# Soil from Phobos: sample return spacecraft

**Who needs it, and why**
- A space agency wants soil from this moon of Mars in its own laboratories. No orbiter can settle where the moon came from.

**What it must do**
- Land twice, at up to 0.5 m/s, on slopes of up to 10°. Gravity there is about 0.006 m/s².
- Bring back 10 g of soil or more, taken down to a depth of at least 20 mm. Expect loose soil of 1.6 g/cm³.
- Choose its spot within at least 0.5 m² of ground.
- Have a second, independent way to take soil.
- Set down a scout rover of at most 25 kg.
- Change speed by 2.5 km/s for the way home.
- Near Earth, let go a capsule of at most 40 kg, at 0.2 m/s or more and 10 turns a minute or more. It enters the air at 12 km/s.

**Power and radio**
- 50 V bus; 2 kW from sunlight of 490 W/m².
- 38 dBi or more at 8.4 GHz, and a fast downlink at 32 GHz. Commands must be heard in any attitude.

**What it fits**
- A propulsion module from another supplier, with a 1,194 mm clamp band.
- A fairing with 5.2 m clear across.
- 76 kg of supplied instruments; six look straight down.

**Limits**
- 1,200 kg without propellant.
- Launch: 6 g along the stack with 2 g across.
- Five years in vacuum and dust. No liquid on board may freeze.

**Number and cost**
- One craft, built within a year.
- Aim: 150 million dollars without instruments. This one craft pays for all its tooling.

**Maker**
- A spacecraft builder with machining, sheet, tube and welding shops, composites, printing, coating, electronics and clean assembly. Founders, forges, moulders and makers of space-rated units supply it.

**Design reasoning**

**Two craft in one**

I start with the way home, because it sets the mass. Storable propellants in a small engine leave at about 3,140 m/s. Three tanks of 590, 230 and 230 l hold some 1,150 kg. If the whole 1,050 kg craft flew back, it would gain 3,140 × ln(2,200/1,050) = 2.3 km/s, which is too little. So I split it. An exploration module carries legs, instruments, arm and rover, and is dropped after the ascent. The return module weighs about 740 kg dry by my estimate, and gains 3,140 × ln(1,890/740) = 2.9 km/s. Four M10 separation nuts join the modules. Four springs push them apart and pull a 100-contact umbilical.

At launch the craft rests upside down on the clamp band. At the mass limit, 2,350 kg at 6 g is 138 kN, and 2 g across, 0.7 m from the ring, adds 32 kN m. An aluminium tube as wide as the band, 1,194 mm, and 2 mm thick sees 18.4 + 14.3 = 33 MPa, and such a shell buckles at about 57. At 1 mm the stress doubles to 66 and the shell buckles near 21, so that fails. The bending puts 4 × 32 kN m / (48 × 1.148 m) = 2.3 kN on the worst of 48 M8 bolts.

Round the tube stand flat sandwich panels of 20 mm, tied to it by four shear webs. Carbon skins would be lighter, but they cost lay-up and proof work that one craft must pay for, and the mass limit doesn't force them. I take 1 mm aluminium skins, cut by laser, on bought honeycomb with potted inserts. These inserts stray by 0.2 mm plus 0.1% of their distance. Over the top deck's 2.95 m that is 3.15 mm, so the holes over its inserts are 3.5 mm wider than their screws, and clamping carries the shear.

**Engines beside the ring**

One central engine would stand in the joint with the propulsion module. Two of 500 N straddle the ring, 1,040 mm either side. Their throats run near 1,300 °C, beyond any steel. Chamber and nozzle are of tantalum alloyed with tungsten, under a silicide coat. It can be turned, spun and welded, and it joins to the titanium injector. Niobium would be lighter; I pay about 4 kg an engine for more strength when hot. A bare polished plate throws the glow back from the deck's bond. Sixteen thrusters of 20 N steer. The four that fire down lift with 4 × 20 × cos 20° = 75 N, against a weight of 13 N.

**Landing where everything bounces**

A spring leg that gave back 0.5 m/s would throw the craft 0.5²/(2 × 0.006) = 21 m up. So each of the four legs crushes an aluminium foam cartridge at 12 kN. At 2,350 kg a landing holds 294 J. Even if one leg takes it all, it uses 25 mm of its 100. The slimmest tube in the main strut, 90 x 2, would buckle at about 80 kN over its 2.1 m. The feet stand on a 4 m square, and each pad tilts 20° on a ball. For the launch each main strut is drawn out by 230 mm and pinned, which tucks the foot in.

**Digging with 13 N of weight**

Pressing a tube into soil takes far more than 13 N, so a steady push would lift the craft. A spring shoots the corer instead: 216 N and 4.9 J over 40 mm. With under 0.2 kg moving, the kick is 1.4 N s, which gives the craft less than 1 mm/s. A corer fixed to a leg would be simpler, but could not choose its spot. I hang an arm under the deck, with two links of 650 mm.

Base, shoulder and elbow give 0.063 N m × 1,600 × 63% = 63 N m. The hardest task is cocking the corer again on the second tube, which asks 61 N m of the elbow. The wrist joints give 10 N m. All five use one motor, in two gear sizes, which saves development cost. Two locks pin the forearm at launch, so the brakes of the three large joints don't carry the arm then; the wrist hangs on its own.

The second way to take soil is a funnel on one leg. Nitrogen jets drive dust from it through a hose into a canister. The arm brings both core tubes and the canister to three sealed containers in the capsule, and a hatch slides shut over them.

**Coming in at 12 km/s**

The heat shield is 24 mm of carbon-cloth phenolic over 6 mm of glass-cloth phenolic. I estimate that 12 mm chars, so the bond lies as far again behind the char. Behind the shoulder each layer is 12 mm, and the char there must still be worked out. Moulds for one capsule make no sense at this price, so all three shells are turned from cured billets. One spring pushes the capsule 40 mm, and for the first 28 three pins follow slanting slots of 1,200 mm lead. The spring gives 3.2 J, which makes 0.33 m/s and 14 turns a minute.

**Wings that fold two ways**

At 490 W/m² and 27% efficiency, 2 kW needs 15 m² of cells; the body has no such room. Each wing has three panels of 2,320 x 1,410 mm. End to end they would reach 9.3 m from the axis, and load their root far more at touchdown. I put them side by side, for a span of 9.0 m, with about 17 m² of cells. Each wing hangs on a crossed roller bearing. The drive inside it gives 63 N m and only has to turn it against friction. Springs open the hinges, dampers slow them, and pins lock them.

**Wires, heat and access**

Wing power passes slip rings, and wing cables loop over the hinges. Each arm joint has its own 19-core cable, with a loop at every joint. The oxidiser freezes at −11 °C. Four heaters of 130 W and at least 370 W from the boxes give 890 W. The tank bay's white panels shed 860 W at +10 °C and 630 at −11; the blankets' leaks come on top, and I must still add them up. Four more heaters warm the lower module.

Tanks and tube go onto the middle deck first, then the bonded walls, the pipes, the top deck and the engines. The radiators and two walls are screwed on. They carry their boxes, and no pipe touches them, so they come off for service. Blankets, antennas, rover, arm, capsule, legs and wings follow.

**Check against the brief**

- Two landings at 0.5 m/s: stroke met, 50 of 100 mm on one leg. The wings' fold latches see an estimated 2.8 kN and bear 3, which is too close: each fold needs a stronger latch or a second one, then a test.
- Slope 10°: the pads have room, as a leg crushed by 50 mm uses some 6° of their 20. Whether the craft slides or topples as it touches down is to be calculated before release, and tested.
- 10 g from 20 mm: two cores of 17 mm give 2 × 227 × 20 mm³ × 1.6 = 14.5 g. Depth in real soil is to be tested.
- 0.5 m² of ground: met on level ground. A sector of ±45° from 0.4 to 1.0 m is 0.66 m².
- Second way to take soil: missed, as it is independent only in part. It takes soil without the corer, but the arm must still carry its canister to the capsule, and holds it by the corer's latch. This soil has to reach a sealed container in the capsule without arm or corer. For that I must still work out how the hose gets past the hatch to a container, where its gas leaves, what then seals the container, and how the hose lets go before the exploration module is dropped. The model below doesn't have this, and I hold back its release until it does. The sampling itself is to be tested.
- Rover: about 20 kg, estimated; met. It is let go some 1.5 m up, and its landing is to be tested.
- 2.5 km/s: takes 740 × (e^(2.5/3.14) − 1) = 900 kg on the estimated dry mass. Whether the other 250 kg covers landings, ascent and steering isn't shown; I need that budget before release.
- Capsule: about 35 kg, 0.33 m/s and 14 turns a minute, calculated; met. The shield needs the char behind its shoulder worked out, then an arc-jet test.
- 50 V: met, by two 50 V regulators. 2 kW: 17 × 490 × 0.27 = 2.2 kW from new, cool cells, to be tested on them. If heat and five years take over 11%, the wings need more cells.
- Radio: the 1,440 mm dish gives 39.5 dBi at 55% efficiency; met. The 32 GHz link and the cover of three low-gain aerials are to be tested.
- Clamp band: met, with a 1,194 mm ring. Fairing: met; the folded wings need 2 × √(2,230² + 755²) = 4.7 m.
- Instruments: all 76 kg placed, six looking down; met.
- Mass: about 1,050 kg, estimated; met.
- Launch loads: met in tube (33 of 57 MPa) and ring bolts (2.3 kN; an M8 of class A2-70 yields at 16); the rest is to be tested.
- Five years in vacuum and dust, and no freezing: not shown. Wear and heat balance need sums first, and are then to be tested in vacuum.
- Cost and the year's building time: not costed, so both stay open. Flat aluminium panels, one arm motor and turned shells serve it.

Three more weak spots remain. The elbow has only 2 N m of its rated torque to spare when it cocks the corer, though it can peak at 92. The return module's centre of mass lies about 43 mm off the thrust line, so the engines use 43 of the thrusters' 67 N m. And if one engine fails, the other turns the craft with 520 N m, which the thrusters can't hold. That stays open until I know whether the thrusters alone can bring it home; if not, the engines' layout must change.

design.py (build123d, millimetres) builds the pieces and their assembly, and ends with product, the parts list, where each made piece names the folder of its shop programs. Its other words: bodies: what moves as one, the first standing still; joins: how the copies of a body hold; joints: a tree, each at 0 in the pose drawn; stops: copies that meet at the end of a range; loops: pins that close a linkage; couples: gears, screws, belts and cables; followers: pushed along until they touch; springs: their two ends; cables: drawn only; order: each copy with the way it comes from, and how far; show: about six seconds of the product at work; digs: goes into the ground; yearly: how many are made in a year; spec: the ratings, loads, sizes and flows of such a product; drives: what moves each axis; tools: tool points with their payload; balances: it walks, flies, swims or balances. Part 1 of 7:

FILE: design.py
"""In the craft's own frame z is the stack axis, x runs through the wing roots, and the main dish looks toward -y.
It stands on the floor turned by STAND, with the dish toward +x."""

import math
import random
from contextlib import contextmanager
from functools import cache
from types import SimpleNamespace as Sizes

from build123d import *


# ---------------------------------------------------------------- sizes

STAND = Rot(0, 0, 90)

# Body
HALF_X, HALF_Y = 1540, 660
Z_LOW, Z_MID, Z_TOP = 1040, 1900, 2865  # underside of the instrument deck, module joint, top of the top deck
PANEL, SKIN = 20, 1  # sandwich and each of its skins
INSERT_STRAY, INSERT_DRIFT, HOLE_STEP = 0.2, 0.001, 0.5  # a core's inserts stray by so much, and by that share of their distance; the holes over them grow in steps
COARSE = {5: 5.8, 6: 7, 8: 10, 10: 12}  # ISO 273 coarse holes, in potted sleeves and where the bolts of one piece stand far apart
INNER_X, INNER_Y = HALF_X - PANEL, HALF_Y - PANEL
REAR_X, REAR_Y = 980, 1330
BAY_X, NOSE_X, NOSE_Y = 660, 960, -1500
LEDGE_X, LEDGE_Y = 260, 1530  # ledge under the star trackers
RADIATOR_RIM = 55  # the radiators stand proud of the top deck
MODULE_GAP = 4
POST_W = 140  # the fixed strip each side of a radiator, which carries thrusters and service valves
PORCH_X, PORCH_Y, PORCH_TIP = 720, -1500, 50
PORCH_TOP, PORCH_RIDGE, PORCH_NOSE = 1420, -1020, 1130
PRONG_IN, PRONG_OUT, PRONG_Y = 170, 400, 1180  # rear outriggers
WEB_X, WEB_LENGTH, WEB_HEIGHT = 260, 500, 330
CLEAT, CLEAT_WALL, CLEAT_LENGTH = 25, 2, 250
RAIL, RAIL_L, RAIL_PITCH, HATCH_GAP = 20, 120, 80, 1  # behind the panels that come off for service
BLANKET, CREASE, CREASE_RISE = 1, 105, 0.24  # thickness, spacing of the creases, their height to their spacing
WALL_HEIGHT = Z_TOP - Z_MID - 2 * PANEL
LOW_HEIGHT = Z_MID - MODULE_GAP - Z_LOW

# Central tube, tanks and engines
RING_D, RING_H, RING_FOOT, RING_FOOT_T, RING_BOLTS, RING_BOLT_COUNT = 1194, 80, 45, 10, 1148, 48
BAND_D, BAND_WEDGE, BAND_LIP = 1215, 15, 7  # the flange of a 1194 clamp band
TUBE_WALL, TUBE_RING, TUBE_RING_W, TUBE_RING_T, SEAM, PORT_HOLE = 2, 42, 36, 12, 0.4, 16
SHEAR_TURN, SHEAR_T, SHEAR_LEG, SHEAR_HOLE, SHEAR_HOLE_Z = 20, 2, 30, 22, (-212.5, -107.5, 107.5, 212.5)  # the webs from tube to long walls
DOME_HOLE, DOME_D, DOME_H = 960, 1080, 150
TANK_WALL, SKIRT_FOOT, SKIRT_T, PIPE, PIPE_WALL, PIPE_BEND = 2, 24, 10, 9.53, 0.9, 30
OXIDISER = Sizes(d=1040, lift=TUBE_RING_T, rise=528, skirt=RING_BOLTS - SKIRT_FOOT, waist=1000, bolts=RING_BOLT_COUNT // 2, hole=COARSE[8])  # 590 l
FUEL = Sizes(d=760, lift=0, rise=395, skirt=600, waist=600, bolts=12, hole=8)  # 2 x 230 l
FUEL_OUTLET, FUEL_TURN, FUEL_PORT_Z, PORT_Z = 200, 30, 2665, 2730
ISOLATOR, ISOLATOR_PITCH, ISOLATOR_STUB = (140, 50, 60), 100, 90
ENGINE_X, ENGINE_PLATE, ENGINE_PLATE_T, ENGINE_HOLE, STAND_OFF = 1040, 220, 6, 130, 14
INJECTOR_D, INJECTOR_H, INJECTOR_BOLTS, CHAMBER_D, CHAMBER_BORE, CHAMBER_H = 130, 24, 110, 76, 68, 100
VALVE_Y, VALVE_LENGTH, VALVE_THREAD = 25, 90, 12
THROAT, THROAT_Z, JETS, JET_LEAN = 20, 75, (2.2, 1.5), 30  # 500 N at 9 bar; oxidiser and fuel jet
FILM_JET, FILM_LEAN, FILM_SLOT, FILM_LIP, GALLERY = 1, 35, 0.1, 6, (72, 3)  # 30% of the fuel cools the wall
NOZZLE_D, NOZZLE_NECK, NOZZLE_H, NOZZLE_WALL = 320, 62, 562, 1
THRUSTER_CANT, THRUSTER_BLOCK, THRUSTER_BLOCK_T, THRUSTER_RISE, THRUSTER_TAIL, THRUSTER_HOLE = 70, (32, 70, 50), 6, 30, 38, 74
LIFT_THRUSTER_Y, LIFT_THRUSTER_Z, SIDE_THRUSTER_Y, SIDE_THRUSTER_Z = 560, (1935, 2880), 626, (2075, 2740)
SERVICE_Y, SERVICE_Z = 570, (2560, 2490)  # fill and drain valves

# Antennas and outer fittings
DISH = Sizes(d=1440, focus=540, flat=220, hole=40, wall=1.5)
DISH_AT = (-750, -1300, 2755)  # centre of the rim
FLANGE_D, FLANGE_T, FLANGE_BOLTS, PEDESTAL_D = 210, 8, 180, 140
TRIPOD_FOOT, TRIPOD_HEAD, TRIPOD_RISE, TRIPOD_D, TRIPOD_WALL = 260, 140, 540, 14, 1.5
TRIPOD_SOCKET, TRIPOD_TAIL, SUBREFLECTOR_POST = 20, 10, 65
SMALL_DISH = Sizes(d=550, focus=180, flat=80, hole=36, wall=1)
GUIDE_BORE, FEED_L, FEED_TAIL, LAUNCHER_L = 32, 140, 25, 15  # round X-band waveguide
KA_PORT, KA_GUIDE = (0, -11), 8  # on the main dish's launcher
RELAY_D, RELAY_H, RELAY_Y, RELAY_HOLE = 100, 40, -960, 12  # the rover's relay aerial, on the porch
RELAY_SCREWS, RELAY_FOOT_T, BEAM_W, BEAM_DEPTH, BEAM_T, PORCH_FLANGE = [(-57, 0), (57, 0), (0, 57)], 3, 132, 80, 2, 18
FRONT_DISH_AT, REAR_DISH_AT = (1257, -1600, 1990), (-810, 1820, 2770)
LOW_GAIN_Z = 2250  # in the middle of the front corner wall
MAST_D, MAST_WALL, MAST_BEND, MAST_FOOT, MAST_SEAT = 40, 2, 120, 100, 5
BOTTLE_D, BOTTLE_H, BOTTLE_BOSS, BOTTLE_AT = 360, 980, 12, (290, -900, 1880)
TRAY, SADDLE = (640, 900, 110), (430, 20)
SADDLE_H, BOTTLE_STRAP, BOTTLE_STRAP_Y, BOTTLE_LINER, LINER_SQUEEZE = 150, 1, (120, 140), 6, 0.3
TRACKER_Y, PLINTH, PYRAMID_TOP, PYRAMID_H, PYRAMID_T = 1335, (440, 320, 120), (70, 50), 175, 3
SENSOR, SENSOR_Y, SENSOR_X = 150, 1235, (505, 710, 915)

# Wings
SPAN, WING_Z, WING_TURN = 9000, 2720, -16
SOLAR_L, SOLAR_W, SOLAR_GAP, SOLAR_SKIN = 2320, 1410, 70, 0.5
ROOT_X, CELL_Y = SPAN / 2 - SOLAR_L, 105  # the panels' root edge; their cells lie behind the drive's axis
HOLD_DOWNS = [(x, y) for x in (565, 1845) for y in (-490, 490)] + [(160, 0)]
BUSH_D, BUSH_PROUD, NODE_X = 40, 10, 1810
CELL_BORDER, CELL_LANE, CELL_ROWS, CELL_SLIT, CELL_T = 14, 44, 42, 3, 0.6
YOKE_W, YOKE_T, YOKE_WALL, YOKE_END, YOKE_HOLE, YOKE_HOLE_X, PLUG_LIP, PLUG_H = 250, 150, 2.5, 2102, 25, 1958, 8, 30
ROOT_AXIS, ROOT_BAR = 30, 12  # hinge axis before the panel's edge
HINGE_OFFSET, EYE, EYE_T, EYE_GAP, HINGE_PIN, ARBOR_D, ARBOR_L = 20, 15, 6, 0.5, 10, 12, 72
LEAF_T, LEAF_L, LEAF_SCREWS = 2 * EYE_T + EYE_GAP, 130, (60, 115)
FLOAT = 4.5  # the root hinge of each fold slides so far either way along its pin
ARBOR_HEAD, ARBOR_HEAD_T, ANCHOR_L = 18, 3, 24  # they keep the torsion springs in place
DAMPER_L, DAMPER_SCREWS, CROSS_PIN, CROSS_PIN_L = 30, 21, 3, 28
FOLD_LATCH_AT, FOLD_LATCH_PIN, FOLD_LATCH_THREAD, FOLD_LATCH_STROKE, FOLD_LATCH_L, LEAF_TAIL = (16, -HINGE_OFFSET), 6, 10, 4, 30, 24  # the latch in the tip hinge of each fold
ROOT_SCREWS, CHEEK_SCREWS = (-100, -35, 35, 100), (-40, 0, 40)
STRAP_L, STRAP_T, STRAP_SLOT, STRAP_SCREWS = 90, 6, (59, 20), [(70, z) for z in (-100, -25, 25, 100)]  # the root bar's lap on the panel's back
LOCK_PIN, LOCK_THREAD, LOCK_REACH, LOCK_STROKE, LOCK_L, LOCK_ARM = 10, 16, 7, 8, 45, 60  # locks of wings, legs and arm
STOP_SCREW_L, STOP_PROUD, LOCK_HOLE = 25, 1.5, LOCK_PIN + 0.2
WING_BEARING, WING_BEARING_Z, WING_FLANGE, WING_BOLTS, WING_HUB_BOLTS, WING_LEAD = (150, 180, 13), -4, 240, 220, 120, 145

# Legs, in the upright plane through each foot: (radius, height)
FOOT = (2000 * math.sqrt(2), 120)
MAIN_ROOT, SIDE_ROOT, SIDE_SPREAD, CLEVIS_H = (730 * math.sqrt(2), 1555), (950, Z_LOW - 36), 597, 36
SIDE_D, MAIN_D, STRUT_WALL, STROKE = 90, 130, 2, 100
ROD_END, ROD_END_OUT, BALL_W, EAR, LEG_BOLT = 54, 32, 20, 8, 12  # centre to the shank's end, centre to the plug
PIN_HOLE, EAR_W, EAR_GAP, LEG_SHANK, LEG_BOLT_L = LEG_BOLT + 0.1, 36, BALL_W + 0.2, 37, 53
DOUBLER_T, TIE_RISE = 12, 77  # the main strut's line meets the wall so far above its pin
PLUG_CONE, MAIN_CONE, SPIGOT = 90, 150, 30
HUB_FACE, HUB_T, HUB_PIN_REACH, HUB_STUD = 185, 36, 170, (8, -9)
MAIN_TUBE, GUIDE_L, PISTON_L, CARTRIDGE_L, BULKHEAD_T = 1610, 100, 24, 220, 10  # inside
STOW, STOW_STOP, LEG_LOCK_Z, LOCK_SLOT_W = 230, 120, 25, 24  # the main strut is drawn out so far for the launch
LEG_LOCK_D, LEG_LOCK_L, KEY_L, KEY_OUT, KEYWAY_W = 36, 80, 25, 2, 6
PAD_D, PAD_FLAT, PAD_H, PAD_WALL, PAD_TILT = 400, 240, 50, 3, 20
PAD_BOSS_D, PAD_BOSS_T, SOCKET_BOLTS, BALL_Z = 90, 12, 66, 39

# Joint drives in two sizes, z = 0 at the output face
LARGE = Sizes(od=90, pilot=36, journal=40, race=52, cavity=55, sensor=45, centre=16, spline=70, spline_t=7.5, spline_bolts=62, spline_holes=16, cup=50, boss=32,
              boss_bolts=24, boss_holes=8, boss_screw=5, end=-68.5, mount_bolts=80, mount_screw=4, out_bolts=64, out_screw=5, offset=65, ratio=160)
SMALL = Sizes(od=68, pilot=30, journal=25, race=37, cavity=39, sensor=31, centre=11, spline=50, spline_t=6, spline_bolts=44, spline_holes=8, cup=35, boss=23,
              boss_bolts=17, boss_holes=6, boss_screw=4, end=-63.5, mount_bolts=59, mount_screw=3, out_bolts=46, out_screw=4, offset=48, ratio=100)
HUB_FLANGE, RACE_Z, RACE_W, BOSS_Z, BOSS_T, SPLINE_SINK, BOLTS, LEAD_WAY, WAVE_HUB = 10, -13.5, 7, -40, 6, 3, 6, 6, 12
CLAMP_GAP, SHAFT_FLAT, WAVE_SCREW_Z = 0.4, 0.5, 9.5  # a journal ends so far inside its races, which are up to 0.12 narrow each
MOTOR_OD, MOTOR_FLANGE, STATOR_D, GEARHEAD_D, GEARHEAD_L, SHAFT, PLANET_RATIO = 34, 8, 25, 26, 20, 8, 10
MOTOR_BEARINGS, STATOR_Z, SHIELD_Z, BRAKE_Z, CAP_Z, CAP_FLOOR, CAP_BOLTS = (-27, -52), (-29, -45), -49, -55, -80, 8, 29.5
BEARING_SEAT, JOURNAL, LEAD_HOLE, LEAD_Y = 16.03, SHAFT - 0.02, 2.5, 10.3  # both rings of the motor's bearings are bonded
JOINT_SOCKET_THREAD, JOINT_SOCKET_FLANGE, JOINT_SOCKET_D, JOINT_SOCKET_L = 12, 17, 14, 14
STEPPER_BOLTS, BASE_RING_D, BASE_BOLTS, SLIP_RING_D, SLIP_BOLTS = 47, 140, 120, 150, 166

# Arm and corer
ARM_AT, LINK, LINK_D, LINK_WALL, PADDLE, NECK, COLLAR, ELBOW_FOLD = (-10, 330), 650, 50, 1.5, 8, 67, 4, 160
BARREL_D, PISTON_Z, SPRING_SEAT, STEM_D, STEM_END, BUFFER, CORER_STROKE, COCKING = 36, 55, 47, 20, 122, 8, 40, 1
CORE_D, CORE_BORE, CORE_L, CORE_TAIL, MOUTH, SHOE_L, SHOE_SINK, CATCHER_T = 22, 18, 50, 12, 17, 4, 3, 0.25  # a core of 7 cm3, about 12 g
RELEASE_PIN, RELEASE_STROKE, LUG, LUG_T, LATCH_Z, LATCH_STROKE, CORE_CLEAR = 4, 4, 30, 16, -4, 1.4, 45
CORER_TIP = STEM_END + CORE_L + SHOE_L
STAY_AT, STAY_RISE, ARM_FREE = {"near": 140, "far": 380}, 50, 30  # the launch locks, along and over the forearm; the shoulder drops so far before the base may turn
STAY_W, STAY_FOOT, STAY_NECK, STAY_FLARE, STAY_WAIST, STAY_TIP = 160, 75, 25, 80, 35, 18
FOREARM_EYE_BORE, FOREARM_EYE_LEAD = LINK_D + 0.3, 1

# Gas sampler on the rear right leg
SAMPLER_SIDE, SAMPLER_BEND, SAMPLER_END, SAMPLER_CLAMPS, SAMPLER_TUBE, SAMPLER_WALL, HEAD_Z, HEAD_H = 85, 330, 1750, (560, 800, 1650), 20, 1.5, 50, 90
RACK_TURN, RACK_REACH, RACK_Z, RACK_W, RACK_T = 108, 1330, (900, 850), 100, 6  # the second core tube and the canister, under the deck
VENT_Z, DOCK_VENT, CANISTER_VENT, DOCK_SPIGOT, DOCK_WAY, HOLDER_VENT, CATCH_X = 30, 10, 8, 30, 16, 8, 26

# Capsule and rover
CAPSULE_D, CAPSULE_BACK, CAPSULE_NOSE, CAPSULE_PLATE, CAPSULE_Y, CAPSULE_Z = 600, 130, 215, 8, 1160, 1560
BACK_WALL, BACK_FLAT, BACK_RIM, SHIELD_WALL, SHIELD_NOSE, SHIELD_SLOPE, COVER_BOLTS, COVER_TRAVEL = 10, 138, 228, 24, 208, 40, 500, 140
LINER_WALL, SKIRT_WALL, SHIELD_SHOULDER, SHIELD_BOND = 6, 12, 30, 0.1  # behind the shoulder, shield and liner each have the skirt's wall
BACK_LIP, LIP_R, PLATE_R, SEAT_PLAY, SHIELD_PIN, SHIELD_PIN_L, SHIELD_PIN_COUNT = 5, 290, 279.5, 0.3, 4, 30, 12
CONTAINER_D, CONTAINER_PITCH, CONTAINER_SPIGOT, CONTAINER_SINK, MOUTH_D, MOUTH_T = 34, 36, 20, 30, 30, 10
CROWN_SLOT, HATCH, HATCH_PLAY, HATCH_TRAVEL, HATCH_ROD, HATCH_ROD_Y, HATCH_FRAME_X, HATCH_FRAME_T = (28, 120), (44, 156, 10), 0.4, 40, 5, 70, (-42, 66), 2
SPIN_PITCH, SPIN_D, SPIN_WALL, SPIN_FLANGE, SPIN_FLANGE_T, SPIN_BOLTS, SPIN_PIN, SPIN_PIN_Z, SPIN_SLOT, SPIN_FLOOR = 1200, 154, 4, 192, 6, 176, 6, 11, 6.5, 4
SPIN_WELL, SPIN_WELL_D, SPIN_STEP = 20, 146, 3
HANGER_W, HANGER_T, HANGER_BEND, HANGER_DEPTH, HANGER_BELOW, RELEASE_GAP, RELEASE_PITCH = 270, 6, 8, 220, 100, 40, 180
SEAL_Z, SEAL_GROOVE, SEAL_W = MOUTH_T + 4, CORE_D + 3.4, 2.7  # for an O-ring of 2, squeezed 15%
PUSH_STROKE, PUSH_PLATE, PUSH_PLATE_T, PUSH_PILOT, PUSH_ROD, PUSH_GUIDE, PUSH_BOSS = 40, 86, 4, 71, 12, 24, 18
ROVER, ROVER_AT, ROVER_WALL, ROVER_LIP, ROVER_DROP = (376, 250, 150), (1280, 1560), 1.5, 22, 750
ROVER_LEG, ROVER_LEG_T, ROVER_LEG_GAP, ROVER_SHOULDER, ROVER_FOLD, ROVER_WHEEL, GEARMOTOR_BOLTS = 275, 6, 7, (140, 40), 9, 190, 22
LEG_CATCH_AT, LEG_CATCH_D, LEG_CATCH_L, LEG_CATCH_NOSE, LEG_CATCH_HOLE = 35, 16, 30, 6.5, RELEASE_PIN + 0.2  # it pins a rover's leg so far from its shoulder
LID_T, LID_FLANGE, LID_LEAD, LID_AERIAL, SIDE_SCREW_X, SIDE_SCREW_Z = 3, 22, 150, 85, (-160, -55, 55, 160), 134

# Equipment
WHEEL_D, WHEEL_BOLTS, WHEEL_CANT, WHEEL_SEAT = 300, 150, 35, 190
WHEEL_PLACES = {"right": ((870, -1075, 45), (1140, -845, 135)), "left": ((-540, 860, -45), (-930, 860, -135))}  # x, y and the way that each leans
BATTERY_AT, BOX_Y = (-820, -485, 2330), 388  # one battery on the deck and one on the wall over it; the boxes on the radiators
RADIO_Z, DIPLEXER_X = 2450, 350  # on the back of the bulkhead
KA_AMPLIFIER_AT = (-228, 2665)  # y and z on the left radiator
PANEL_HEATER, PANEL_HEATER_Z, TANK_HEATER, FILM, THERMOSTAT = (400, 250), (2100, 2400), (300, 60), 0.3, (30, 16, 9)
LOW_HEATER_Y, LOW_HEATER_Z = 320, 1400  # two panel heaters side by side on each lower radiator
BOARD, BOARD_T, SLOTS, SLOT_PITCH, SLOT_DEPTH, CAGE_WALL, CAGE_SHEET = (110, 80), 2, 6, 24, 3, 8, 2
CAGE_L, CAGE_W = SLOTS * SLOT_PITCH + 20, BOARD[0] + 0.4 + 2 * (CAGE_WALL - SLOT_DEPTH)
SEPARATION, SEPARATION_BLOCK, SEPARATION_GRIP, STUD_COLLAR = (1090, 595), (100, 70, 50), 12, 16
SEPARATION_FOOT, SEPARATION_RIB, SEPARATION_ROWS = 240, 26, (-20, -80, -140, -200)
SHELF, SHELF_T, SHELF_Y, SHELF_X, UMBILICAL_X = (100, 104, 50), 4, 580, 950, 720  # under the module joint, for its springs and its umbilical
TRUNK_X, TRUNK_Y, TRUNK_Z, TRUNK_HOLE, LOW_TRUNK_Z = 1250, 760, 2720, 110, 1750  # the harness's main runs
MAIN_X, MAIN_Y, MAIN_Z = (1430, 1460), 600, 2832  # the thrusters' mains for oxidiser and fuel
HELIUM_PIPE, HELIUM_Z, HELIUM_TURN, REGULATOR_AT, TRAY_Z, TRAY_HOLE = 5, 2200, -60, (520, 2150), 2400, -350

# ISO metric screws: pitch, clearance hole, head diameter
PITCH = {2: 0.4, 3: 0.5, 4: 0.7, 5: 0.8, 6: 1, 8: 1.25, 10: 1.5, 12: 1.75, 16: 2}
CLEAR = {2: 2.4, 3: 3.4, 4: 4.5, 5: 5.5, 6: 6.6, 8: 9, 10: 11, 12: 13, 16: 17.5}
HEAD = {2: 3.8, 3: 5.5, 4: 7, 5: 8.5, 6: 10, 8: 13, 10: 16, 12: 18}
CENTRE_HOLE = (2.3, 2)  # across and deep, left by the lathe's tailstock
NUT = {4: (7, 3.2), 6: (10, 5.2), 8: (13, 6.8), 10: (16, 8.4), 12: (18, 10.8)}
WASHER, CLINCH = {5: (5.3, 10, 1), 12: (13, 24, 2.5)}, {4: (5.4, 7.9), 5: (6.4, 8.7)}  # bore, outside and thickness; hole and body

ALU, ALU_SHEET, ALU_STRONG, ALU_PROFILE = "aluminium 6061-T6", "aluminium 5052-H32", "aluminium 7075-T6", "aluminium 6063-T6"
GOLD, WHITE, BLACK, BARE = "gold", "white paint", "black paint", "aluminium"

ON_FLOOR, HANGING = (Align.CENTER, Align.CENTER, Align.MIN), (Align.CENTER, Align.CENTER, Align.MAX)
X, Y, Z = Vector(1, 0, 0), Vector(0, 1, 0), Vector(0, 0, 1)


# ---------------------------------------------------------------- shapes that many pieces share

PIECES = {}


def piece(entry, name=None):
    """Lists a make_ function in the parts list, under its own name."""
    def listed(make):
        make.piece = name or make.__name__[5:].replace("_", " ").capitalize()
        PIECES[make.piece] = entry if "bought" in entry else {"folder": make.__name__[5:], **entry}
        return make
    return listed


def made(material, finish=BARE, **more):
    return piece({"material": material, "finish": finish, **more})


def bought(name, grams, finish="steel", **more):
    return piece({"bought": name, "grams": grams, "finish": finish, **more})


def thread(d, start, end, male=False):
    return {"male": male, "d": d, "pitch": PITCH[d], "from": list(start), "to": list(end)}


def sin(angle):
    return math.sin(math.radians(angle))


def cos(angle):
    return math.cos(math.radians(angle))


def atan(rise, run):
    return math.degrees(math.atan2(rise, run))


def round_about(d, count, start=0):
    return [(d / 2 * cos(start + 360 * k / count), d / 2 * sin(start + 360 * k / count)) for k in range(count)]


def corners(length, width, x=0, y=0):
    return [(x + a * length / 2, y + b * width / 2) for a, b in ((-1, -1), (1, -1), (1, 1), (-1, 1))]


def frame(origin, x, z):
    return Plane(origin, x, z).location


def outline(points, plane=Plane.XY):
    """A sketch within these corners."""
    area = sum(a[0] * b[1] - b[0] * a[1] for a, b in zip(points, [*points[1:], points[0]]))
    with BuildSketch(plane) as sketch:
        Polygon(*(points if area > 0 else points[::-1]), align=None)
    return sketch.sketch


def profile(*steps):
    """The half section of a round piece from (diameter, z) corners; a third number chamfers that corner."""
    points, at = [], [Vector(d / 2, z) for d, z, *_ in steps]
    for k, step in enumerate(steps):
        ways = [(at[n % len(at)] - at[k]).normalized() * step[2] for n in (k - 1, k + 1)] if len(step) > 2 else [Vector()]
        points += [((at[k] + way).X, (at[k] + way).Y) for way in ways]
    return outline(points, Plane.XZ)


def turned(*steps):
    with BuildPart() as part:
        revolve(profile(*steps), Axis.Z)
    return part.part


def ring(outside, inside, z0, z1, edge=0.3):
    return turned((inside, z0, edge), (outside, z0, edge), (outside, z1, edge), (inside, z1, edge))


def tube(d, wall, length):
    return turned((d - 2 * wall, 0), (d, 0), (d, length), (d - 2 * wall, length))


def spun(mandrel, wall):
    """A shell that lies outside the mandrel's (radius, z) line."""
    line = [Vector(*p) for p in mandrel]
    out = [(b - a).normalized().cross(Z) for a, b in zip(line, line[1:])]
    out = [out[0], *((a + b) / (1 + a.dot(b)) for a, b in zip(out, out[1:])), out[-1]]
    return turned(*((2 * p.X, p.Y) for p in line + [p + n * wall for p, n in zip(line, out)][::-1]))


def drilled(d, depth):
    """Holes down from the current locations."""
    Cylinder(d / 2, depth, align=HANGING, mode=Mode.SUBTRACT)


def tapped(d, depth):
    """Blind threads down from the current locations, with the tap's room under them."""
    drilled(d, depth)
    drilled(core_drill(d), depth + 2 * PITCH[d])


def core_drill(d):
    return round(d - PITCH[d] + 0.01, 1)


def on_face(z, points):
    return Locations(*[(x, y, z) for x, y in points])


def under_face(z, points):
    return Locations(*[Pos(x, y, z) * Rot(180, 0, 0) for x, y in points])


def plate(points, thickness, holes=(), corner=0):
    """Flat stock with (x, y, diameter) holes."""
    with BuildPart() as part:
        with BuildSketch() as sketch:
            add(outline(points))
            if corner:
                fillet(sketch.vertices(), corner)
            for x, y, d in holes:
                with Locations((x, y)):
                    Circle(d / 2, mode=Mode.SUBTRACT)
        extrude(amount=thickness)
    return part.part


def sized(points, d):
    return [(x, y, d) for x, y in points]


def flap(a, b, angle, depth, tip=None, holes=(), flaps=()):
    """A flange on the edge a-b, folded up by angle. It lies right of that edge; its own x runs from b to a about the middle, its y outward."""
    width = math.dist(a, b)
    tip = tip or width
    return Sizes(a=a, b=b, angle=angle, width=width, holes=holes, flaps=flaps, points=[(-width / 2, 0), (width / 2, 0), (tip / 2, depth), (-tip / 2, depth)])


def sheet(points, thickness, radius, holes=(), flaps=()):
    return Sizes(points=points, t=thickness, radius=radius, holes=holes, flaps=flaps)


def fold(metal, leaf):
    """Where a flange's bend starts, the bend's axis, and where its flat begins, on the face that carries it."""
    start = frame((Vector(*leaf.a) + Vector(*leaf.b)) / 2, Vector(*leaf.a) - Vector(*leaf.b), Z)
    height = metal.t + metal.radius if leaf.angle > 0 else -metal.radius
    return start, height, start * Pos(0, 0, height) * Rot(leaf.angle, 0, 0) * Pos(0, 0, -height)


def folded(metal):
    """Bent sheet: each flat, and each bend at its true radius."""
    def solids(face, at):
        yield at * plate(face.points, metal.t, face.holes)
        for leaf in face.flaps:
            start, height, flat = fold(metal, leaf)
            edge = Face(Wire.make_polygon([(x, 0, z) for x, z in corners(leaf.width, metal.t, 0, metal.t / 2)]))
            yield at * start * Solid.revolve(edge, abs(leaf.angle), Axis((0, 0, height), (math.copysign(1, leaf.angle), 0, 0)))
            yield from solids(leaf, at * flat)

    flats = list(solids(metal, Location()))
    with BuildPart() as part:
        add(flats)
    return part.part


def bent(d, wall, first, angle, radius, last):
    """Tube that starts along +z and bends once toward +x; first and last are its straights."""
    x, z = radius * (1 - cos(angle)), first + radius * sin(angle)
    with BuildPart() as part:
        with BuildLine(Plane.XZ) as line:
            Line((0, 0), (0, first))
            CenterArc((radius, first), radius, 180, -angle)
            Line((x, z), (x + last * sin(angle), z + last * cos(angle)))
        with BuildSketch():
            Circle(d / 2)
            Circle(d / 2 - wall, mode=Mode.SUBTRACT)
        sweep(path=line.wire())
    return part.part


def elbow(first, angle, radius, last):
    """The straights of a tube whose legs measure first and last to their corner."""
    cut = radius * math.tan(math.radians(angle / 2))
    return first - cut, angle, radius, last - cut


# ---------------------------------------------------------------- sandwich panels and blankets

def sandwich(points, skin=SKIN):
    """A panel's outline. Its openings and potted inserts follow from what is mounted on it."""
    return Sizes(points=points, skin=skin, holes=set(), inserts=set(), edge_inserts=[], threads=[])


DECK = [(-INNER_X, -HALF_Y), (BAY_X, -HALF_Y), (BAY_X, NOSE_Y), (NOSE_X, NOSE_Y), (INNER_X, -HALF_Y), (INNER_X, HALF_Y), (REAR_X, REAR_Y), (-REAR_X, REAR_Y), (-INNER_X, HALF_Y)]
LEDGE = [(LEDGE_X, REAR_Y), (LEDGE_X, LEDGE_Y), (-LEDGE_X, LEDGE_Y), (-LEDGE_X, REAR_Y)]
PORCH = [(-PORCH_X, -HALF_Y), (-PORCH_TIP, PORCH_Y), (PORCH_TIP, PORCH_Y), (PORCH_X, -HALF_Y)]
PRONG = [(PRONG_OUT, HALF_Y), (PRONG_OUT - 60, PRONG_Y), (PRONG_IN, PRONG_Y), (PRONG_IN, HALF_Y)]


def bay_wall(k, gap=0):
    """The wall on the deck's k-th edge, short of each corner by its own thickness."""
    return sandwich(corners(math.dist(DECK[k], DECK[(k + 1) % len(DECK)]) - 2 * PANEL, WALL_HEIGHT - 2 * gap))


TOP_DECK, MID_DECK = sandwich(DECK[:7] + LEDGE + DECK[7:]), sandwich(DECK)
LOW_DECK = sandwich([(-INNER_X, -HALF_Y), *PORCH, (INNER_X, -HALF_Y), (INNER_X, HALF_Y), *PRONG, *[(-x, y) for x, y in PRONG[::-1]], (-INNER_X, HALF_Y)])
LONG_WALL, LOW_WALL = sandwich(corners(2 * INNER_X, WALL_HEIGHT)), sandwich(corners(2 * INNER_X, LOW_HEIGHT - PANEL))
RADIATOR, POST = (sandwich(corners(width, Z_TOP + RADIATOR_RIM - Z_MID)) for width in (2 * (HALF_Y - POST_W - HATCH_GAP), POST_W))
LOW_RADIATOR = sandwich(corners(2 * HALF_Y, LOW_HEIGHT))
BAY_WALL, NOSE_WALL, REAR_CORNER = (bay_wall(k) for k in (1, 2, 5))
FRONT_CORNER, REAR_WALL = (bay_wall(k, HATCH_GAP) for k in (3, 6))
OUTRIGGER = sandwich([(0, 0), (WEB_LENGTH, 0), (WEB_LENGTH, 60), (100, WEB_HEIGHT), (0, WEB_HEIGHT)])
SOLAR_PANEL = sandwich(corners(SOLAR_L, SOLAR_W, SOLAR_L / 2), SOLAR_SKIN)
SOLAR_PANEL.holes |= set(sized(HOLD_DOWNS, BUSH_D + 0.3))
SOLAR_PANEL.edge_inserts += [(x, s * (SOLAR_W + SOLAR_GAP) / 2 - s * u) for x in (0, SOLAR_L) for s in (1, -1) for u in LEAF_SCREWS] + [(0, y) for y in ROOT_SCREWS]
SOLAR_PANEL.threads += [thread(5, (x, y, PANEL / 2), (abs(x - 16), y, PANEL / 2)) for x, y in SOLAR_PANEL.edge_inserts]


def insert_room(inserts):
    """What a hole needs over its screw's diameter, in a sheet that spans these inserts."""
    span = max((math.dist(a[:2], b[:2]) for a in inserts for b in inserts), default=0)
    return HOLE_STEP * math.ceil((INSERT_STRAY + INSERT_DRIFT * span) / HOLE_STEP)


def skin(panel):
    """It is centred on the core's inserts for bonding; the bare honeycomb is then trimmed to its openings."""
    room = insert_room(panel.inserts)
    return plate(panel.points, panel.skin, sorted(panel.holes) + [(x, y, max(CLEAR[d], d + room)) for x, y, d in sorted(panel.inserts)])


def core(panel):
    """Honeycomb, drawn solid; its tapped holes are potted inserts, and its bolt holes potted sleeves"""
    with BuildPart() as part:
        add(Pos(0, 0, panel.skin) * plate(panel.points, PANEL - 2 * panel.skin, sorted(panel.holes | panel.inserts)))
        for x, y in panel.edge_inserts:
            with Locations(Pos(x, y, PANEL / 2) * Rot(0, 90 if x else -90, 0)):
                drilled(5, 16)
    return part.part


def honeycomb(panel):
    area = abs(sum(a[0] * b[1] - b[0] * a[1] for a, b in zip(panel.points, [*panel.points[1:], panel.points[0]]))) / 2
    size = "x".join(str(round(max(v) - min(v))) for v in zip(*panel.points))
    return bought(f"aluminium honeycomb core 50 kg/m3 (130 under fittings), {size}, with potted inserts", round(area * PANEL * 66e-6, -1), "brass", material=ALU_SHEET, threads=panel.threads)


def cover(points, crease=CREASE, dome=0):
    """A blanket's outline. Its openings follow from what stands on the panel under it."""
    return Sizes(points=points, openings=[], crease=crease, dome=dome)


def wall_cover(k):
    return cover(corners(math.dist(DECK[k], DECK[(k + 1) % len(DECK)]) - 2 * BLANKET, Z_TOP - Z_MID), 90)


TOP_COVER, DOME_COVER = cover(TOP_DECK.points), cover(round_about(DOME_D, 24), 70, DOME_H)
FRONT_COVER, BAY_COVER, NOSE_COVER, FRONT_CORNER_COVER, REAR_CORNER_COVER, REAR_COVER = (wall_cover(k) for k in (0, 1, 2, 3, 5, 6))
NOSE_COVER.crease = 60
LOW_FRONT_COVER, LOW_REAR_COVER = (cover(corners(2 * INNER_X, LOW_HEIGHT - 2 * BLANKET)) for _ in "fr")
BELLY_COVER = cover(corners(2 * INNER_X, 2 * HALF_Y), 140)
MID_COVER = cover(BELLY_COVER.points, 120)  # between the two modules
EAVES_COVER, BAY_FLOOR_COVER = (cover([(x, -y) for x, y in points], 120) for points in (DECK[5:], DECK[1:5]))


def within(p, points):
    return sum((a[1] > p[1]) != (b[1] > p[1]) and p[0] < a[0] + (p[1] - a[1]) * (b[0] - a[0]) / (b[1] - a[1]) for a, b in zip(points, [*points[1:], points[0]])) % 2

def creases(blanket):
    """Triangles of a crumpled surface that lies flat along every hem and round every opening."""
    luck, (xs, ys) = random.Random(len(blanket.points) + round(blanket.points[0][0])), zip(*blanket.points)
    x0, y0, wide, high = min(xs) - 20, min(ys) - 20, max(xs) - min(xs) + 40, max(ys) - min(ys) + 40
    nx, ny = round(wide / blanket.crease), round(high / blanket.crease)
    stray = lambda k, n: k + luck.uniform(-0.24, 0.24) * (1 < k < n - 1) + 0.45 * ((k == n - 1) - (k == 1))
    node = {(i, j): (x0 + wide * stray(i, nx) / nx, y0 + high * stray(j, ny) / ny) for i in range(nx + 1) for j in range(ny + 1)}
    triangles = []
    for i in range(nx):
        for j in range(ny):
            a, b, c, d = (i, j), (i + 1, j), (i + 1, j + 1), (i, j + 1)
            triangles += luck.choice(([(a, b, c), (a, c, d)], [(a, b, d), (b, c, d)]))
    hem = {}
    for points in (blanket.points, *blanket.openings):
        for a, b in zip(points, [*points[1:], points[0]]):
            count = round(math.dist(a, b) / 8) + 1
            for p in ((a[0] + (b[0] - a[0]) * k / count, a[1] + (b[1] - a[1]) * k / count) for k in range(count)):
                hem.setdefault((int((p[0] - x0) * nx / wide), int((p[1] - y0) * ny / high)), []).append(p)
    flat = {n for n, p in node.items() if not within(p, blanket.points) or any(within(p, o) for o in blanket.openings)}
    for three in triangles:
        near = (p for di in (-1, 0, 1) for dj in (-1, 0, 1) for p in hem.get((min(n[0] for n in three) + di, min(n[1] for n in three) + dj), ()))
        if any(within(p, [node[n] for n in three]) for p in near):
            flat |= set(three)
    dome = lambda p: blanket.dome * max(0, 1 - (math.hypot(*p) / (DOME_HOLE / 2)) ** 2)
    rise = {n: 0 if n in flat else round(dome(p) + blanket.crease * luck.uniform(0.02, CREASE_RISE), 1) for n, p in node.items()}
    rim = [*((i, 0) for i in range(nx)), *((nx, j) for j in range(ny)), *((i, ny) for i in range(nx, 0, -1)), *((0, j) for j in range(ny, 0, -1))]
    return [[(*node[n], rise[n]) for n in three] for three in triangles], [node[n] for n in rim]


def crumpled(blanket, lift, floor=None):
    """The solid under the crumpled surface, raised by lift: down to that surface itself, or to a flat floor."""
    triangles, rim = creases(blanket)
    low = floor or 0
    faces = [[(x, y, z + lift) for x, y, z in three] for three in triangles]
    faces += [[(x, y, floor) for x, y in rim[::-1]]] if floor else [three[::-1] for three in triangles]
    faces += [[(*a, low), (*b, low), (*b, lift), (*a, lift)] for a, b in zip(rim, rim[1:] + rim[:1])]
    return Solid(Shell([Face(Wire.make_polygon(points)) for points in faces]))


def draped(blanket):
    cloth = crumpled(blanket, BLANKET)
    with BuildPart() as part:
        with BuildSketch(Plane.XY.offset(-1)):
            add(outline(blanket.points))
            for opening in blanket.openings:
                add(outline(opening), mode=Mode.SUBTRACT)
        extrude(amount=2 * DOME_H)
        add(cloth, mode=Mode.INTERSECT)
    return part.part


@made(ALU, GOLD)
def make_top_deck_skin():
    return skin(TOP_DECK)


@honeycomb(TOP_DECK)
def make_top_deck_core():
    return core(TOP_DECK)


@made(ALU, GOLD)
def make_mid_deck_skin():
    return skin(MID_DECK)


@honeycomb(MID_DECK)
def make_mid_deck_core():
    return core(MID_DECK)


@made(ALU, GOLD)
def make_low_deck_skin():
    return skin(LOW_DECK)


@honeycomb(LOW_DECK)
def make_low_deck_core():
    return core(LOW_DECK)


@made(ALU, GOLD)
def make_long_wall_skin():
    return skin(LONG_WALL)


@honeycomb(LONG_WALL)
def make_long_wall_core():
    return core(LONG_WALL)


@made(ALU, GOLD)
def make_low_wall_skin():
    return skin(LOW_WALL)


@honeycomb(LOW_WALL)
def make_low_wall_core():
    return core(LOW_WALL)


@made(ALU, WHITE)
def make_radiator_skin():
    return skin(RADIATOR)


@honeycomb(RADIATOR)
def make_radiator_core():
    return core(RADIATOR)


@made(ALU, WHITE)
def make_post_skin():
    return skin(POST)


@honeycomb(POST)
def make_post_core():
    return core(POST)


@made(ALU, WHITE)
def make_low_radiator_skin():
    return skin(LOW_RADIATOR)


@honeycomb(LOW_RADIATOR)
def make_low_radiator_core():
    return core(LOW_RADIATOR)


@made(ALU, GOLD)
def make_bay_wall_skin():
    return skin(BAY_WALL)


@honeycomb(BAY_WALL)
def make_bay_wall_core():
    return core(BAY_WALL)


@made(ALU, GOLD)
def make_nose_wall_skin():
    return skin(NOSE_WALL)


@honeycomb(NOSE_WALL)
def make_nose_wall_core():
    return core(NOSE_WALL)


@made(ALU, GOLD)
def make_front_corner_skin():
    return skin(FRONT_CORNER)


@honeycomb(FRONT_CORNER)
def make_front_corner_core():
    return core(FRONT_CORNER)


@made(ALU, GOLD)
def make_rear_corner_skin():
    return skin(REAR_CORNER)


@honeycomb(REAR_CORNER)
def make_rear_corner_core():
    return core(REAR_CORNER)


@made(ALU, GOLD)
def make_rear_wall_skin():
    return skin(REAR_WALL)


@honeycomb(REAR_WALL)
def make_rear_wall_core():
    return core(REAR_WALL)


@made(ALU, GOLD)
def make_outrigger_skin():
    return skin(OUTRIGGER)


@honeycomb(OUTRIGGER)
def make_outrigger_core():
    return core(OUTRIGGER)


@made(ALU, WHITE)
def make_solar_panel_skin():
    return skin(SOLAR_PANEL)


@honeycomb(SOLAR_PANEL)
def make_solar_panel_core():
    return core(SOLAR_PANEL)


@made("fabric", GOLD)
def make_top_blanket():
    return draped(TOP_COVER)


@made("fabric", GOLD)
def make_dome_blanket():
    return draped(DOME_COVER)


@made("fabric", GOLD)
def make_front_blanket():
    return draped(FRONT_COVER)


@made("fabric", GOLD)
def make_bay_blanket():
    return draped(BAY_COVER)


@made("fabric", GOLD)
def make_nose_blanket():
    return draped(NOSE_COVER)


@made("fabric", GOLD)
def make_front_corner_blanket():
    return draped(FRONT_CORNER_COVER)


@made("fabric", GOLD)
def make_rear_corner_blanket():
    return draped(REAR_CORNER_COVER)


@made("fabric", GOLD)
def make_rear_blanket():
    return draped(REAR_COVER)


@made("fabric", GOLD)
def make_low_front_blanket():
    return draped(LOW_FRONT_COVER)


@made("fabric", GOLD)
def make_low_rear_blanket():
    return draped(LOW_REAR_COVER)


@made("fabric", GOLD)
def make_belly_blanket():
    return draped(BELLY_COVER)


@made("fabric", GOLD)
def make_eaves_blanket():
    return draped(EAVES_COVER)


@made("fabric", GOLD)
def make_bay_floor_blanket():
    return draped(BAY_FLOOR_COVER)


@made("fabric", GOLD)
def make_mid_deck_blanket():
    """Under the tanks. Once the exploration module is dropped, it is the return module's outside."""
    return draped(MID_COVER)


def porch_form(grow, past=0):
    """The room under the porch's tent, grown outward; past lengthens it into the wall and below the deck."""
    with BuildPart() as part:
        with Locations((0, -HALF_Y + past, Z_LOW - past)):
            Box(3 * PORCH_X, -HALF_Y - PORCH_Y + grow + past, PORCH_TOP - Z_LOW + grow + past, align=(Align.CENTER, Align.MAX, Align.MIN))
        for s in (1, -1):
            eave, ridge, nose = Vector(s * PORCH_X, -HALF_Y, PORCH_TOP), Vector(0, PORCH_RIDGE, PORCH_TOP), Vector(0, PORCH_Y, PORCH_NOSE)
            for normal in ((ridge - eave).cross(nose - eave) * s, (Vector(s * PORCH_TIP, PORCH_Y, PORCH_TOP) - eave).cross(Z) * -s):
                split(bisect_by=Plane(eave + normal.normalized() * grow, z_dir=normal), keep=Keep.BOTTOM)
    return part.part


PORCH_HOLES = [(x, RELAY_Y + y) for x, y in ((0, 0), *RELAY_SCREWS)]  # for the radio's lead and screws


@made("fabric", GOLD)
def make_porch_tent():
    outside, room = porch_form(BLANKET), porch_form(0, 10)
    with BuildPart() as part:
        add(outside)
        add(room, mode=Mode.SUBTRACT)
        with on_face(PORCH_TOP + BLANKET, PORCH_HOLES):
            drilled(RELAY_HOLE, 2 * BLANKET)
    return part.part


PORCH_SCREWS, PORCH_BACK = [(260 * k - 650, 10) for k in range(6)], [(s * (PORCH_X - 16), -HALF_Y - 2.5) for s in (1, -1)]
PORCH_SHEET = sheet([*PORCH_BACK, (16 - PORCH_X, -HALF_Y - 6), (-6, PORCH_RIDGE + 5), (6, PORCH_RIDGE + 5), (PORCH_X - 16, -HALF_Y - 6)], 1, 1.5,
                    [(*PORCH_HOLES[0], RELAY_HOLE), *sized(PORCH_HOLES[1:], CLEAR[5])], [flap(*PORCH_BACK, 90, PORCH_FLANGE, holes=sized(PORCH_SCREWS, 5 + insert_room(PORCH_SCREWS)))])


@made(ALU_SHEET, WHITE)
def make_porch_radiator():
    """Its flange is screwed to the wall and its tip to the relay beam, so that the tent under it carries nothing."""
    return folded(PORCH_SHEET)


BEAM_ENDS, BEAM_SCREWS = (-HALF_Y - 2 * BEAM_T, RELAY_Y - 18), [(-21, 12), (21, 12)]


def beam_side(s):
    """A web that deepens toward the wall, with a foot there."""
    half = (BEAM_ENDS[0] - BEAM_ENDS[1]) / 2
    foot = flap(*[(-s * half, BEAM_DEPTH), (-s * half, 8)][::s], 90, 22, holes=sized(BEAM_SCREWS, CLEAR[5]))
    side = flap(*[(s * BEAM_W / 2, y) for y in BEAM_ENDS][::-s], -90, BEAM_DEPTH, flaps=[foot])
    side.points = [(s * x, y) for x, y in ((-half, 0), (half, 0), (half, 16), (20 - half, BEAM_DEPTH), (-half, BEAM_DEPTH))]
    return side


BEAM_SHEET = sheet([(s * BEAM_W / 2, y) for s in (1, -1) for y in BEAM_ENDS[::-s]], BEAM_T, BEAM_T, [(*PORCH_HOLES[0], RELAY_HOLE), *sized(PORCH_HOLES[1:], CLINCH[5][0])], [beam_side(s) for s in (1, -1)])


@made(ALU_SHEET)
def make_relay_beam():
    """It stands out from the wall under the tent, and carries the relay radio: 250 N on each upper screw at the launch"""
    return folded(BEAM_SHEET)


@made(ALU_PROFILE)
def make_cleat():
    with BuildPart() as part:
        extrude(outline([(0, 0), (CLEAT, 0), (CLEAT, CLEAT_WALL), (CLEAT_WALL, CLEAT_WALL), (CLEAT_WALL, CLEAT), (0, CLEAT)]), CLEAT_LENGTH / 2, both=True)
    return part.part


@made(ALU)
def make_panel_rail():
    """Bonded to a deck or wall; it takes two screws of a panel that comes off for service."""
    with BuildPart() as part:
        Box(RAIL, RAIL, RAIL_L)
        with Locations(*[Pos(RAIL / 2, 0, z) * Rot(0, 90, 0) for z, _ in RAIL_SCREWS]):
            drilled(6, RAIL)
    return part.part


@made(ALU_STRONG)
def make_separation_bracket():
    """Against the wall at z = 0; the separation bolt runs along y. Its ribbed foot reaches down the wall: 6.7 kN put 0.85 kN of shear and at most 0.75 kN of pull on an insert, the nearest of which is 41 from the edge."""
    length, depth, height = SEPARATION_BLOCK
    with BuildPart() as part:
        extrude(outline(corners(length, SEPARATION_FOOT, 0, (height - SEPARATION_FOOT) / 2)), 10)
        extrude(outline(corners(40, SEPARATION_FOOT, 0, (height - SEPARATION_FOOT) / 2)), SEPARATION_RIB)
        extrude(outline(corners(40, height)), depth)
        with on_face(10, SEPARATION_SCREWS):
            drilled(CLEAR[8], 10)
        with Locations(Pos(0, height / 2, INNER_Y - SEPARATION[1]) * Rot(-90, 0, 0)):
            drilled(CLEAR[10], height)
    return part.part


RAIL_SCREWS, SEPARATION_SCREWS, NUT_SCREWS = round_about(RAIL_PITCH, 2), [(x, y) for x in (-36, 36) for y in SEPARATION_ROWS], [(-32, 0), (32, 0)]


SEPARATION_NUT = "non-explosive separation nut with stud M10, latching, 30 kN"


@bought(SEPARATION_NUT, 350)
def make_separation_nut():
    with BuildPart() as part:
        add(plate(corners(84, 30), 5, sized(NUT_SCREWS, CLEAR[6]), 10))
        Cylinder(19, 55, align=ON_FLOOR)
        with under_face(0, [(0, 0)]):
            drilled(10.05, SEPARATION_GRIP)
    return part.part


STUD_END = -PANEL - SEPARATION_BLOCK[2] - 12


@bought(SEPARATION_NUT, 60, threads=[thread(10, (0, 0, STUD_END), (0, 0, STUD_END + 25), True)])
def make_separation_stud():
    """Its collar is nutted down on the bracket, so that it stays with the exploration module; it guides that module for the first 32 mm."""
    return turned((0, STUD_END), (10, STUD_END, 0.8), (10, -PANEL), (STUD_COLLAR, -PANEL), (STUD_COLLAR, 5 - PANEL, 1), (10, 5 - PANEL), (10, SEPARATION_GRIP, 1), (0, SEPARATION_GRIP))


# 100 contacts of 5 A, of which 88 are used; the halves part at 100 N
UMBILICAL_D, UMBILICAL_FACE, PLUG_TAIL = 38, 45, 25


@bought("pull-apart umbilical receptacle, 100 contacts", 180)
def make_umbilical():
    with BuildPart() as part:
        add(plate(corners(84, 46), 3, sized(NUT_SCREWS, CLEAR[6]), 10))
        revolve(profile((0, -UMBILICAL_FACE), (UMBILICAL_D, -UMBILICAL_FACE, 2), (UMBILICAL_D, 35, 2), (0, 35)), Axis.Z)
    return part.part


@bought("pull-apart umbilical plug, 100 contacts, floating", 160)
def make_umbilical_plug():
    face = PANEL + RELEASE_GAP - UMBILICAL_FACE
    with BuildPart() as part:
        add(plate(corners(84, 46), 3, sized(NUT_SCREWS, CLEAR[6]), 10))
        revolve(profile((0, -PLUG_TAIL), (UMBILICAL_D, -PLUG_TAIL, 2), (UMBILICAL_D, 0), (45, 0), (45, face + 15), (UMBILICAL_D + 0.3, face + 15, 2), (UMBILICAL_D + 0.3, face), (0, face)), Axis.Z)
    return part.part


SHELF_SCREWS, SHELF_BACK = [(-35, 32), (35, 32)], INNER_Y - SHELF_Y - 2 * SHELF_T
SHELF_SHEET = sheet(corners(SHELF[0], SHELF[1], 0, SHELF_BACK - SHELF[1] / 2), SHELF_T, SHELF_T, [(0, 0, UMBILICAL_D + 2), *sized(NUT_SCREWS, CLEAR[6])],
                    [flap((SHELF[0] / 2, SHELF_BACK), (-SHELF[0] / 2, SHELF_BACK), -90, SHELF[2], holes=sized(SHELF_SCREWS, CLEAR[6]))])


@made(ALU_SHEET)
def make_shelf():
    """Inside a lower wall; it carries a spring of the module joint, or the umbilical's plug."""
    return folded(SHELF_SHEET)


# ---------------------------------------------------------------- central tube and propulsion

def hoop(section):
    """A rolled ring from (diameter, z) corners, butt-welded at +x."""
    with BuildPart() as part:
        revolve(profile(*section), Axis.Z)
    return part.part


def band_section(stock=0):
    """The separation ring's (diameter, z) corners, with so much left on its foot and on the three faces that the clamp band bears on."""
    rim, neck = BAND_D + 2 * stock, RING_H - BAND_LIP - stock - (BAND_D - RING_D) / 2 * math.tan(math.radians(BAND_WEDGE))
    return [(RING_D, -stock), (RING_D, neck), (rim, RING_H - BAND_LIP - stock), (rim, RING_H + stock), (RING_D - 10, RING_H + stock), (RING_D - 10, RING_FOOT_T),
            (RING_D - 2 * RING_FOOT, RING_FOOT_T), (RING_D - 2 * RING_FOOT, -stock)]


TUBE_RING_SECTION = [(RING_D - 2 * TUBE_WALL - 0.4 - 2 * a, z) for a, z in ((0, 0), (0, TUBE_RING), (3, TUBE_RING), (3, TUBE_RING_T), (TUBE_RING_W, TUBE_RING_T), (TUBE_RING_W, 0))]
# The launch loads pass from ring to ring through these bolts, not through the deck: 2,350 kg at 6 g along the axis and 2 g across put 2.3 kN of tension on the worst
RING_SCREWS = round_about(RING_BOLTS, RING_BOLT_COUNT, 180 / RING_BOLT_COUNT)


@made(ALU_SHEET)
def make_central_tube():
    """Rolled, with a welded seam at +y, and holes for the oxidiser pipes and the helium line."""
    with BuildPart() as part:
        with BuildSketch():
            Circle(RING_D / 2)
            Circle(RING_D / 2 - TUBE_WALL, mode=Mode.SUBTRACT)
            Rectangle(SEAM, RING_D, align=(Align.CENTER, Align.MIN), mode=Mode.SUBTRACT)
        extrude(amount=WALL_HEIGHT)
        for turn, z in TUBE_PORTS:
            with Locations(Rot(0, 0, turn) * Pos(RING_D / 2 + 5, 0, z) * Rot(0, 90, 0)):
                drilled(PORT_HOLE, 15)
    return part.part


# A web's own x runs outward, beside the tube's radius through the middle of its inner leg
SHEAR_START, SHEAR_SIDE, SHEAR_H = RING_D / 2 + 2 * SHEAR_T, SHEAR_LEG / 2 + 2 * SHEAR_T, WALL_HEIGHT - 10
SHEAR_W = (INNER_Y - 2 * SHEAR_T - SHEAR_LEG / 2 * sin(SHEAR_TURN)) / cos(SHEAR_TURN) - SHEAR_START
SHEAR_SHEET = sheet(corners(SHEAR_W, SHEAR_H, SHEAR_W / 2), SHEAR_T, SHEAR_T, [(SHEAR_W - 19, z, SHEAR_HOLE) for z in SHEAR_HOLE_Z],
                    [flap((0, SHEAR_H / 2), (0, -SHEAR_H / 2), 90, SHEAR_LEG), flap((SHEAR_W, -SHEAR_H / 2), (SHEAR_W, SHEAR_H / 2), 90 - SHEAR_TURN, SHEAR_LEG)])


@made(ALU_SHEET)
def make_shear_web():
    """Four carry the long walls, and all that hangs on them, into the central tube: 66 kN at the launch is 9 MPa in a web and 0.6 MPa in the bond of each leg."""
    return folded(SHEAR_SHEET)


@made(ALU_PROFILE)
def make_tube_ring():
    """Bonded in each end of the central tube. The upper one takes the separation ring's bolts; the lower one those of the oxidiser tank and of the middle deck, in turn."""
    with BuildPart() as part:
        add(hoop(TUBE_RING_SECTION))
        with on_face(TUBE_RING_T, RING_SCREWS):
            drilled(8, TUBE_RING_T)
    return part.part


@made(ALU_PROFILE, "dark grey paint")
def make_separation_ring():
    with BuildPart() as part:
        add(hoop(band_section()))
        with on_face(RING_FOOT_T, RING_SCREWS):
            drilled(CLEAR[8], RING_FOOT_T)
    return part.part


OXIDISER_SCREWS, FUEL_SCREWS = RING_SCREWS[::2], round_about(FUEL.skirt + SKIRT_FOOT, FUEL.bolts, 180 / FUEL.bolts)


def tank(size, bolts, gas, outlets):
    """A sphere on its skirt, with a socket for the helium line and for each pipe."""
    seat = size.rise - math.sqrt(size.d ** 2 - size.waist ** 2) / 2 + 12
    ball = lambda d: profile(*((round(d * sin(angle), 2), size.rise - d / 2 * cos(angle)) for angle in range(0, 181, 12)))
    with BuildPart() as part:
        revolve(profile((size.skirt - 4, 0), (size.skirt + 2 * SKIRT_FOOT, 0), (size.skirt + 2 * SKIRT_FOOT, SKIRT_T), (size.skirt, SKIRT_T), (size.waist, seat + 2), (size.waist - 4, seat + 2)), Axis.Z)
        with on_face(SKIRT_T, bolts):
            drilled(size.hole, SKIRT_T)
        with Locations(gas):
            Cylinder(20, 100, align=ON_FLOOR, mode=Mode.SUBTRACT)
        revolve(ball(size.d), Axis.Z)
        for at, d in ((gas, HELIUM_PIPE), *((outlet, PIPE) for outlet in outlets)):
            with Locations(at):
                Cylinder(12, 60, align=HANGING)
                drilled(d + 0.1, 12)
                drilled(d - 1.5, 60)
        revolve(ball(size.d - 2 * TANK_WALL), Axis.Z, mode=Mode.SUBTRACT)
    return part.part


def gas_port(size, turn):
    """Helium comes in at the end away from the engines."""
    z = HELIUM_Z - Z_MID - PANEL - size.lift
    return Rot(0, 0, turn) * Pos(math.sqrt(size.d ** 2 / 4 - (size.rise - z) ** 2) + 25, 0, z) * Rot(0, 90, 0)


OXIDISER_GAS, FUEL_GAS = gas_port(OXIDISER, HELIUM_TURN), gas_port(FUEL, -90)
PORT_X, FUEL_X, VALVE_Z = OXIDISER.d / 2 - 40, ENGINE_X + VALVE_Y, Z_TOP + ENGINE_PLATE_T + STAND_OFF - VALVE_LENGTH
TUBE_PORTS = [(turn, z - Z_MID - PANEL) for turn, z in ((0, PORT_Z), (180, PORT_Z), (HELIUM_TURN, HELIUM_Z))]


@bought("titanium surface-tension oxidiser tank 590 l, 22 bar", 45000, "titanium", material="titanium grade 2")
def make_oxidiser_tank():
    """Its skirt flares out to the central tube's ring; full, it puts 3.6 kN on the worst of its 24 bolts at the launch."""
    return tank(OXIDISER, OXIDISER_SCREWS, OXIDISER_GAS, [Pos(s * PORT_X, 0, PORT_Z - Z_MID - PANEL - OXIDISER.lift) * Rot(0, 90 * s, 0) for s in (1, -1)])


@bought("titanium surface-tension fuel tank 230 l, 22 bar", 21000, "titanium", material="titanium grade 2", threads=[thread(8, (x, y, 0), (x, y, SKIRT_T)) for x, y in FUEL_SCREWS])
def make_fuel_tank():
    return tank(FUEL, FUEL_SCREWS, FUEL_GAS, [Pos(0, FUEL_OUTLET, FUEL_PORT_Z - Z_MID - PANEL)])


# Each pipe is an L, whose legs bend as the tanks swell. It starts in a socket, and is trimmed and butt-welded to its isolation valve's stub.
STUB_Y = INNER_Y - ISOLATOR_STUB
OXIDISER_BEND = (ENGINE_X - VALVE_Y - ISOLATOR_PITCH - PORT_X + 12, 90, PIPE_BEND, STUB_Y)
FUEL_BEND = (PORT_Z - FUEL_PORT_Z + 12, 90, PIPE_BEND, STUB_Y - FUEL_OUTLET * cos(FUEL_TURN))
ENGINE_BEND = (VALVE_Z + 10 - PORT_Z, 90, PIPE_BEND, STUB_Y)


@made("titanium grade 2", "titanium")
def make_oxidiser_pipe():
    return bent(PIPE, PIPE_WALL, *elbow(*OXIDISER_BEND))


@made("titanium grade 2", "titanium")
def make_fuel_pipe():
    return bent(PIPE, PIPE_WALL, *elbow(*FUEL_BEND))


@made("titanium grade 2", "titanium")
def make_engine_pipe():
    return bent(PIPE, PIPE_WALL, *elbow(*ENGINE_BEND))


ISOLATOR_SCREWS, ISOLATOR_STUBS = corners(ISOLATOR[0] + 16, 30), [(-ISOLATOR_PITCH / 2, 0), (ISOLATOR_PITCH / 2, 0)]
SERVICE_PORT, BRANCH_PORT = (Pos(s * (ISOLATOR[0] / 2 + 14), 0, ISOLATOR[2] / 2) * Rot(0, 90 * s, 0) for s in (-1, 1))


@bought("propellant isolation valve 22 bar, 28 V: 10 micron filter, two latch seats in series, pressure sensor", 1500, "titanium", material="titanium grade 2")
def make_isolation_valve():
    """It flows toward +x. The service port lies before the seats, the thrusters' branch behind them; with an engine's or a thruster's own valve, they make three barriers."""
    (length, width, height), way = ISOLATOR, PIPE - 2 * PIPE_WALL
    with BuildPart() as part:
        add(plate(corners(length + 32, width), 4, sized(ISOLATOR_SCREWS, CLEAR[5]), 4))
        Box(length, width, height, align=ON_FLOOR)
        with Locations(SERVICE_PORT, BRANCH_PORT):
            Cylinder(4, 14, align=HANGING)
        with on_face(ISOLATOR_STUB, ISOLATOR_STUBS):
            Cylinder(PIPE / 2, ISOLATOR_STUB - height, align=HANGING)
            drilled(way, ISOLATOR_STUB - height / 2)
        with Locations((0, 0, height / 2)):
            Cylinder(way / 2 + 1, ISOLATOR_PITCH + 2 * way, rotation=(0, 90, 0), mode=Mode.SUBTRACT)
    return part.part


WALL_THREAD, WALL_TAIL = [thread(12, (0, 0, 0), (0, 0, -PANEL - 10), True)], PANEL + 22


# Each duty has a coupling of its own, so that no ground hose fits a wrong valve: those for fuel are left-handed, and only the helium one is for 310 bar
def service(duty, bar, coupling):
    return bought(f"{duty} valve with sealing cap, {bar} bar, coupling {coupling}, M12 bulkhead thread", 110, "titanium", material="titanium grade 2", threads=WALL_THREAD)
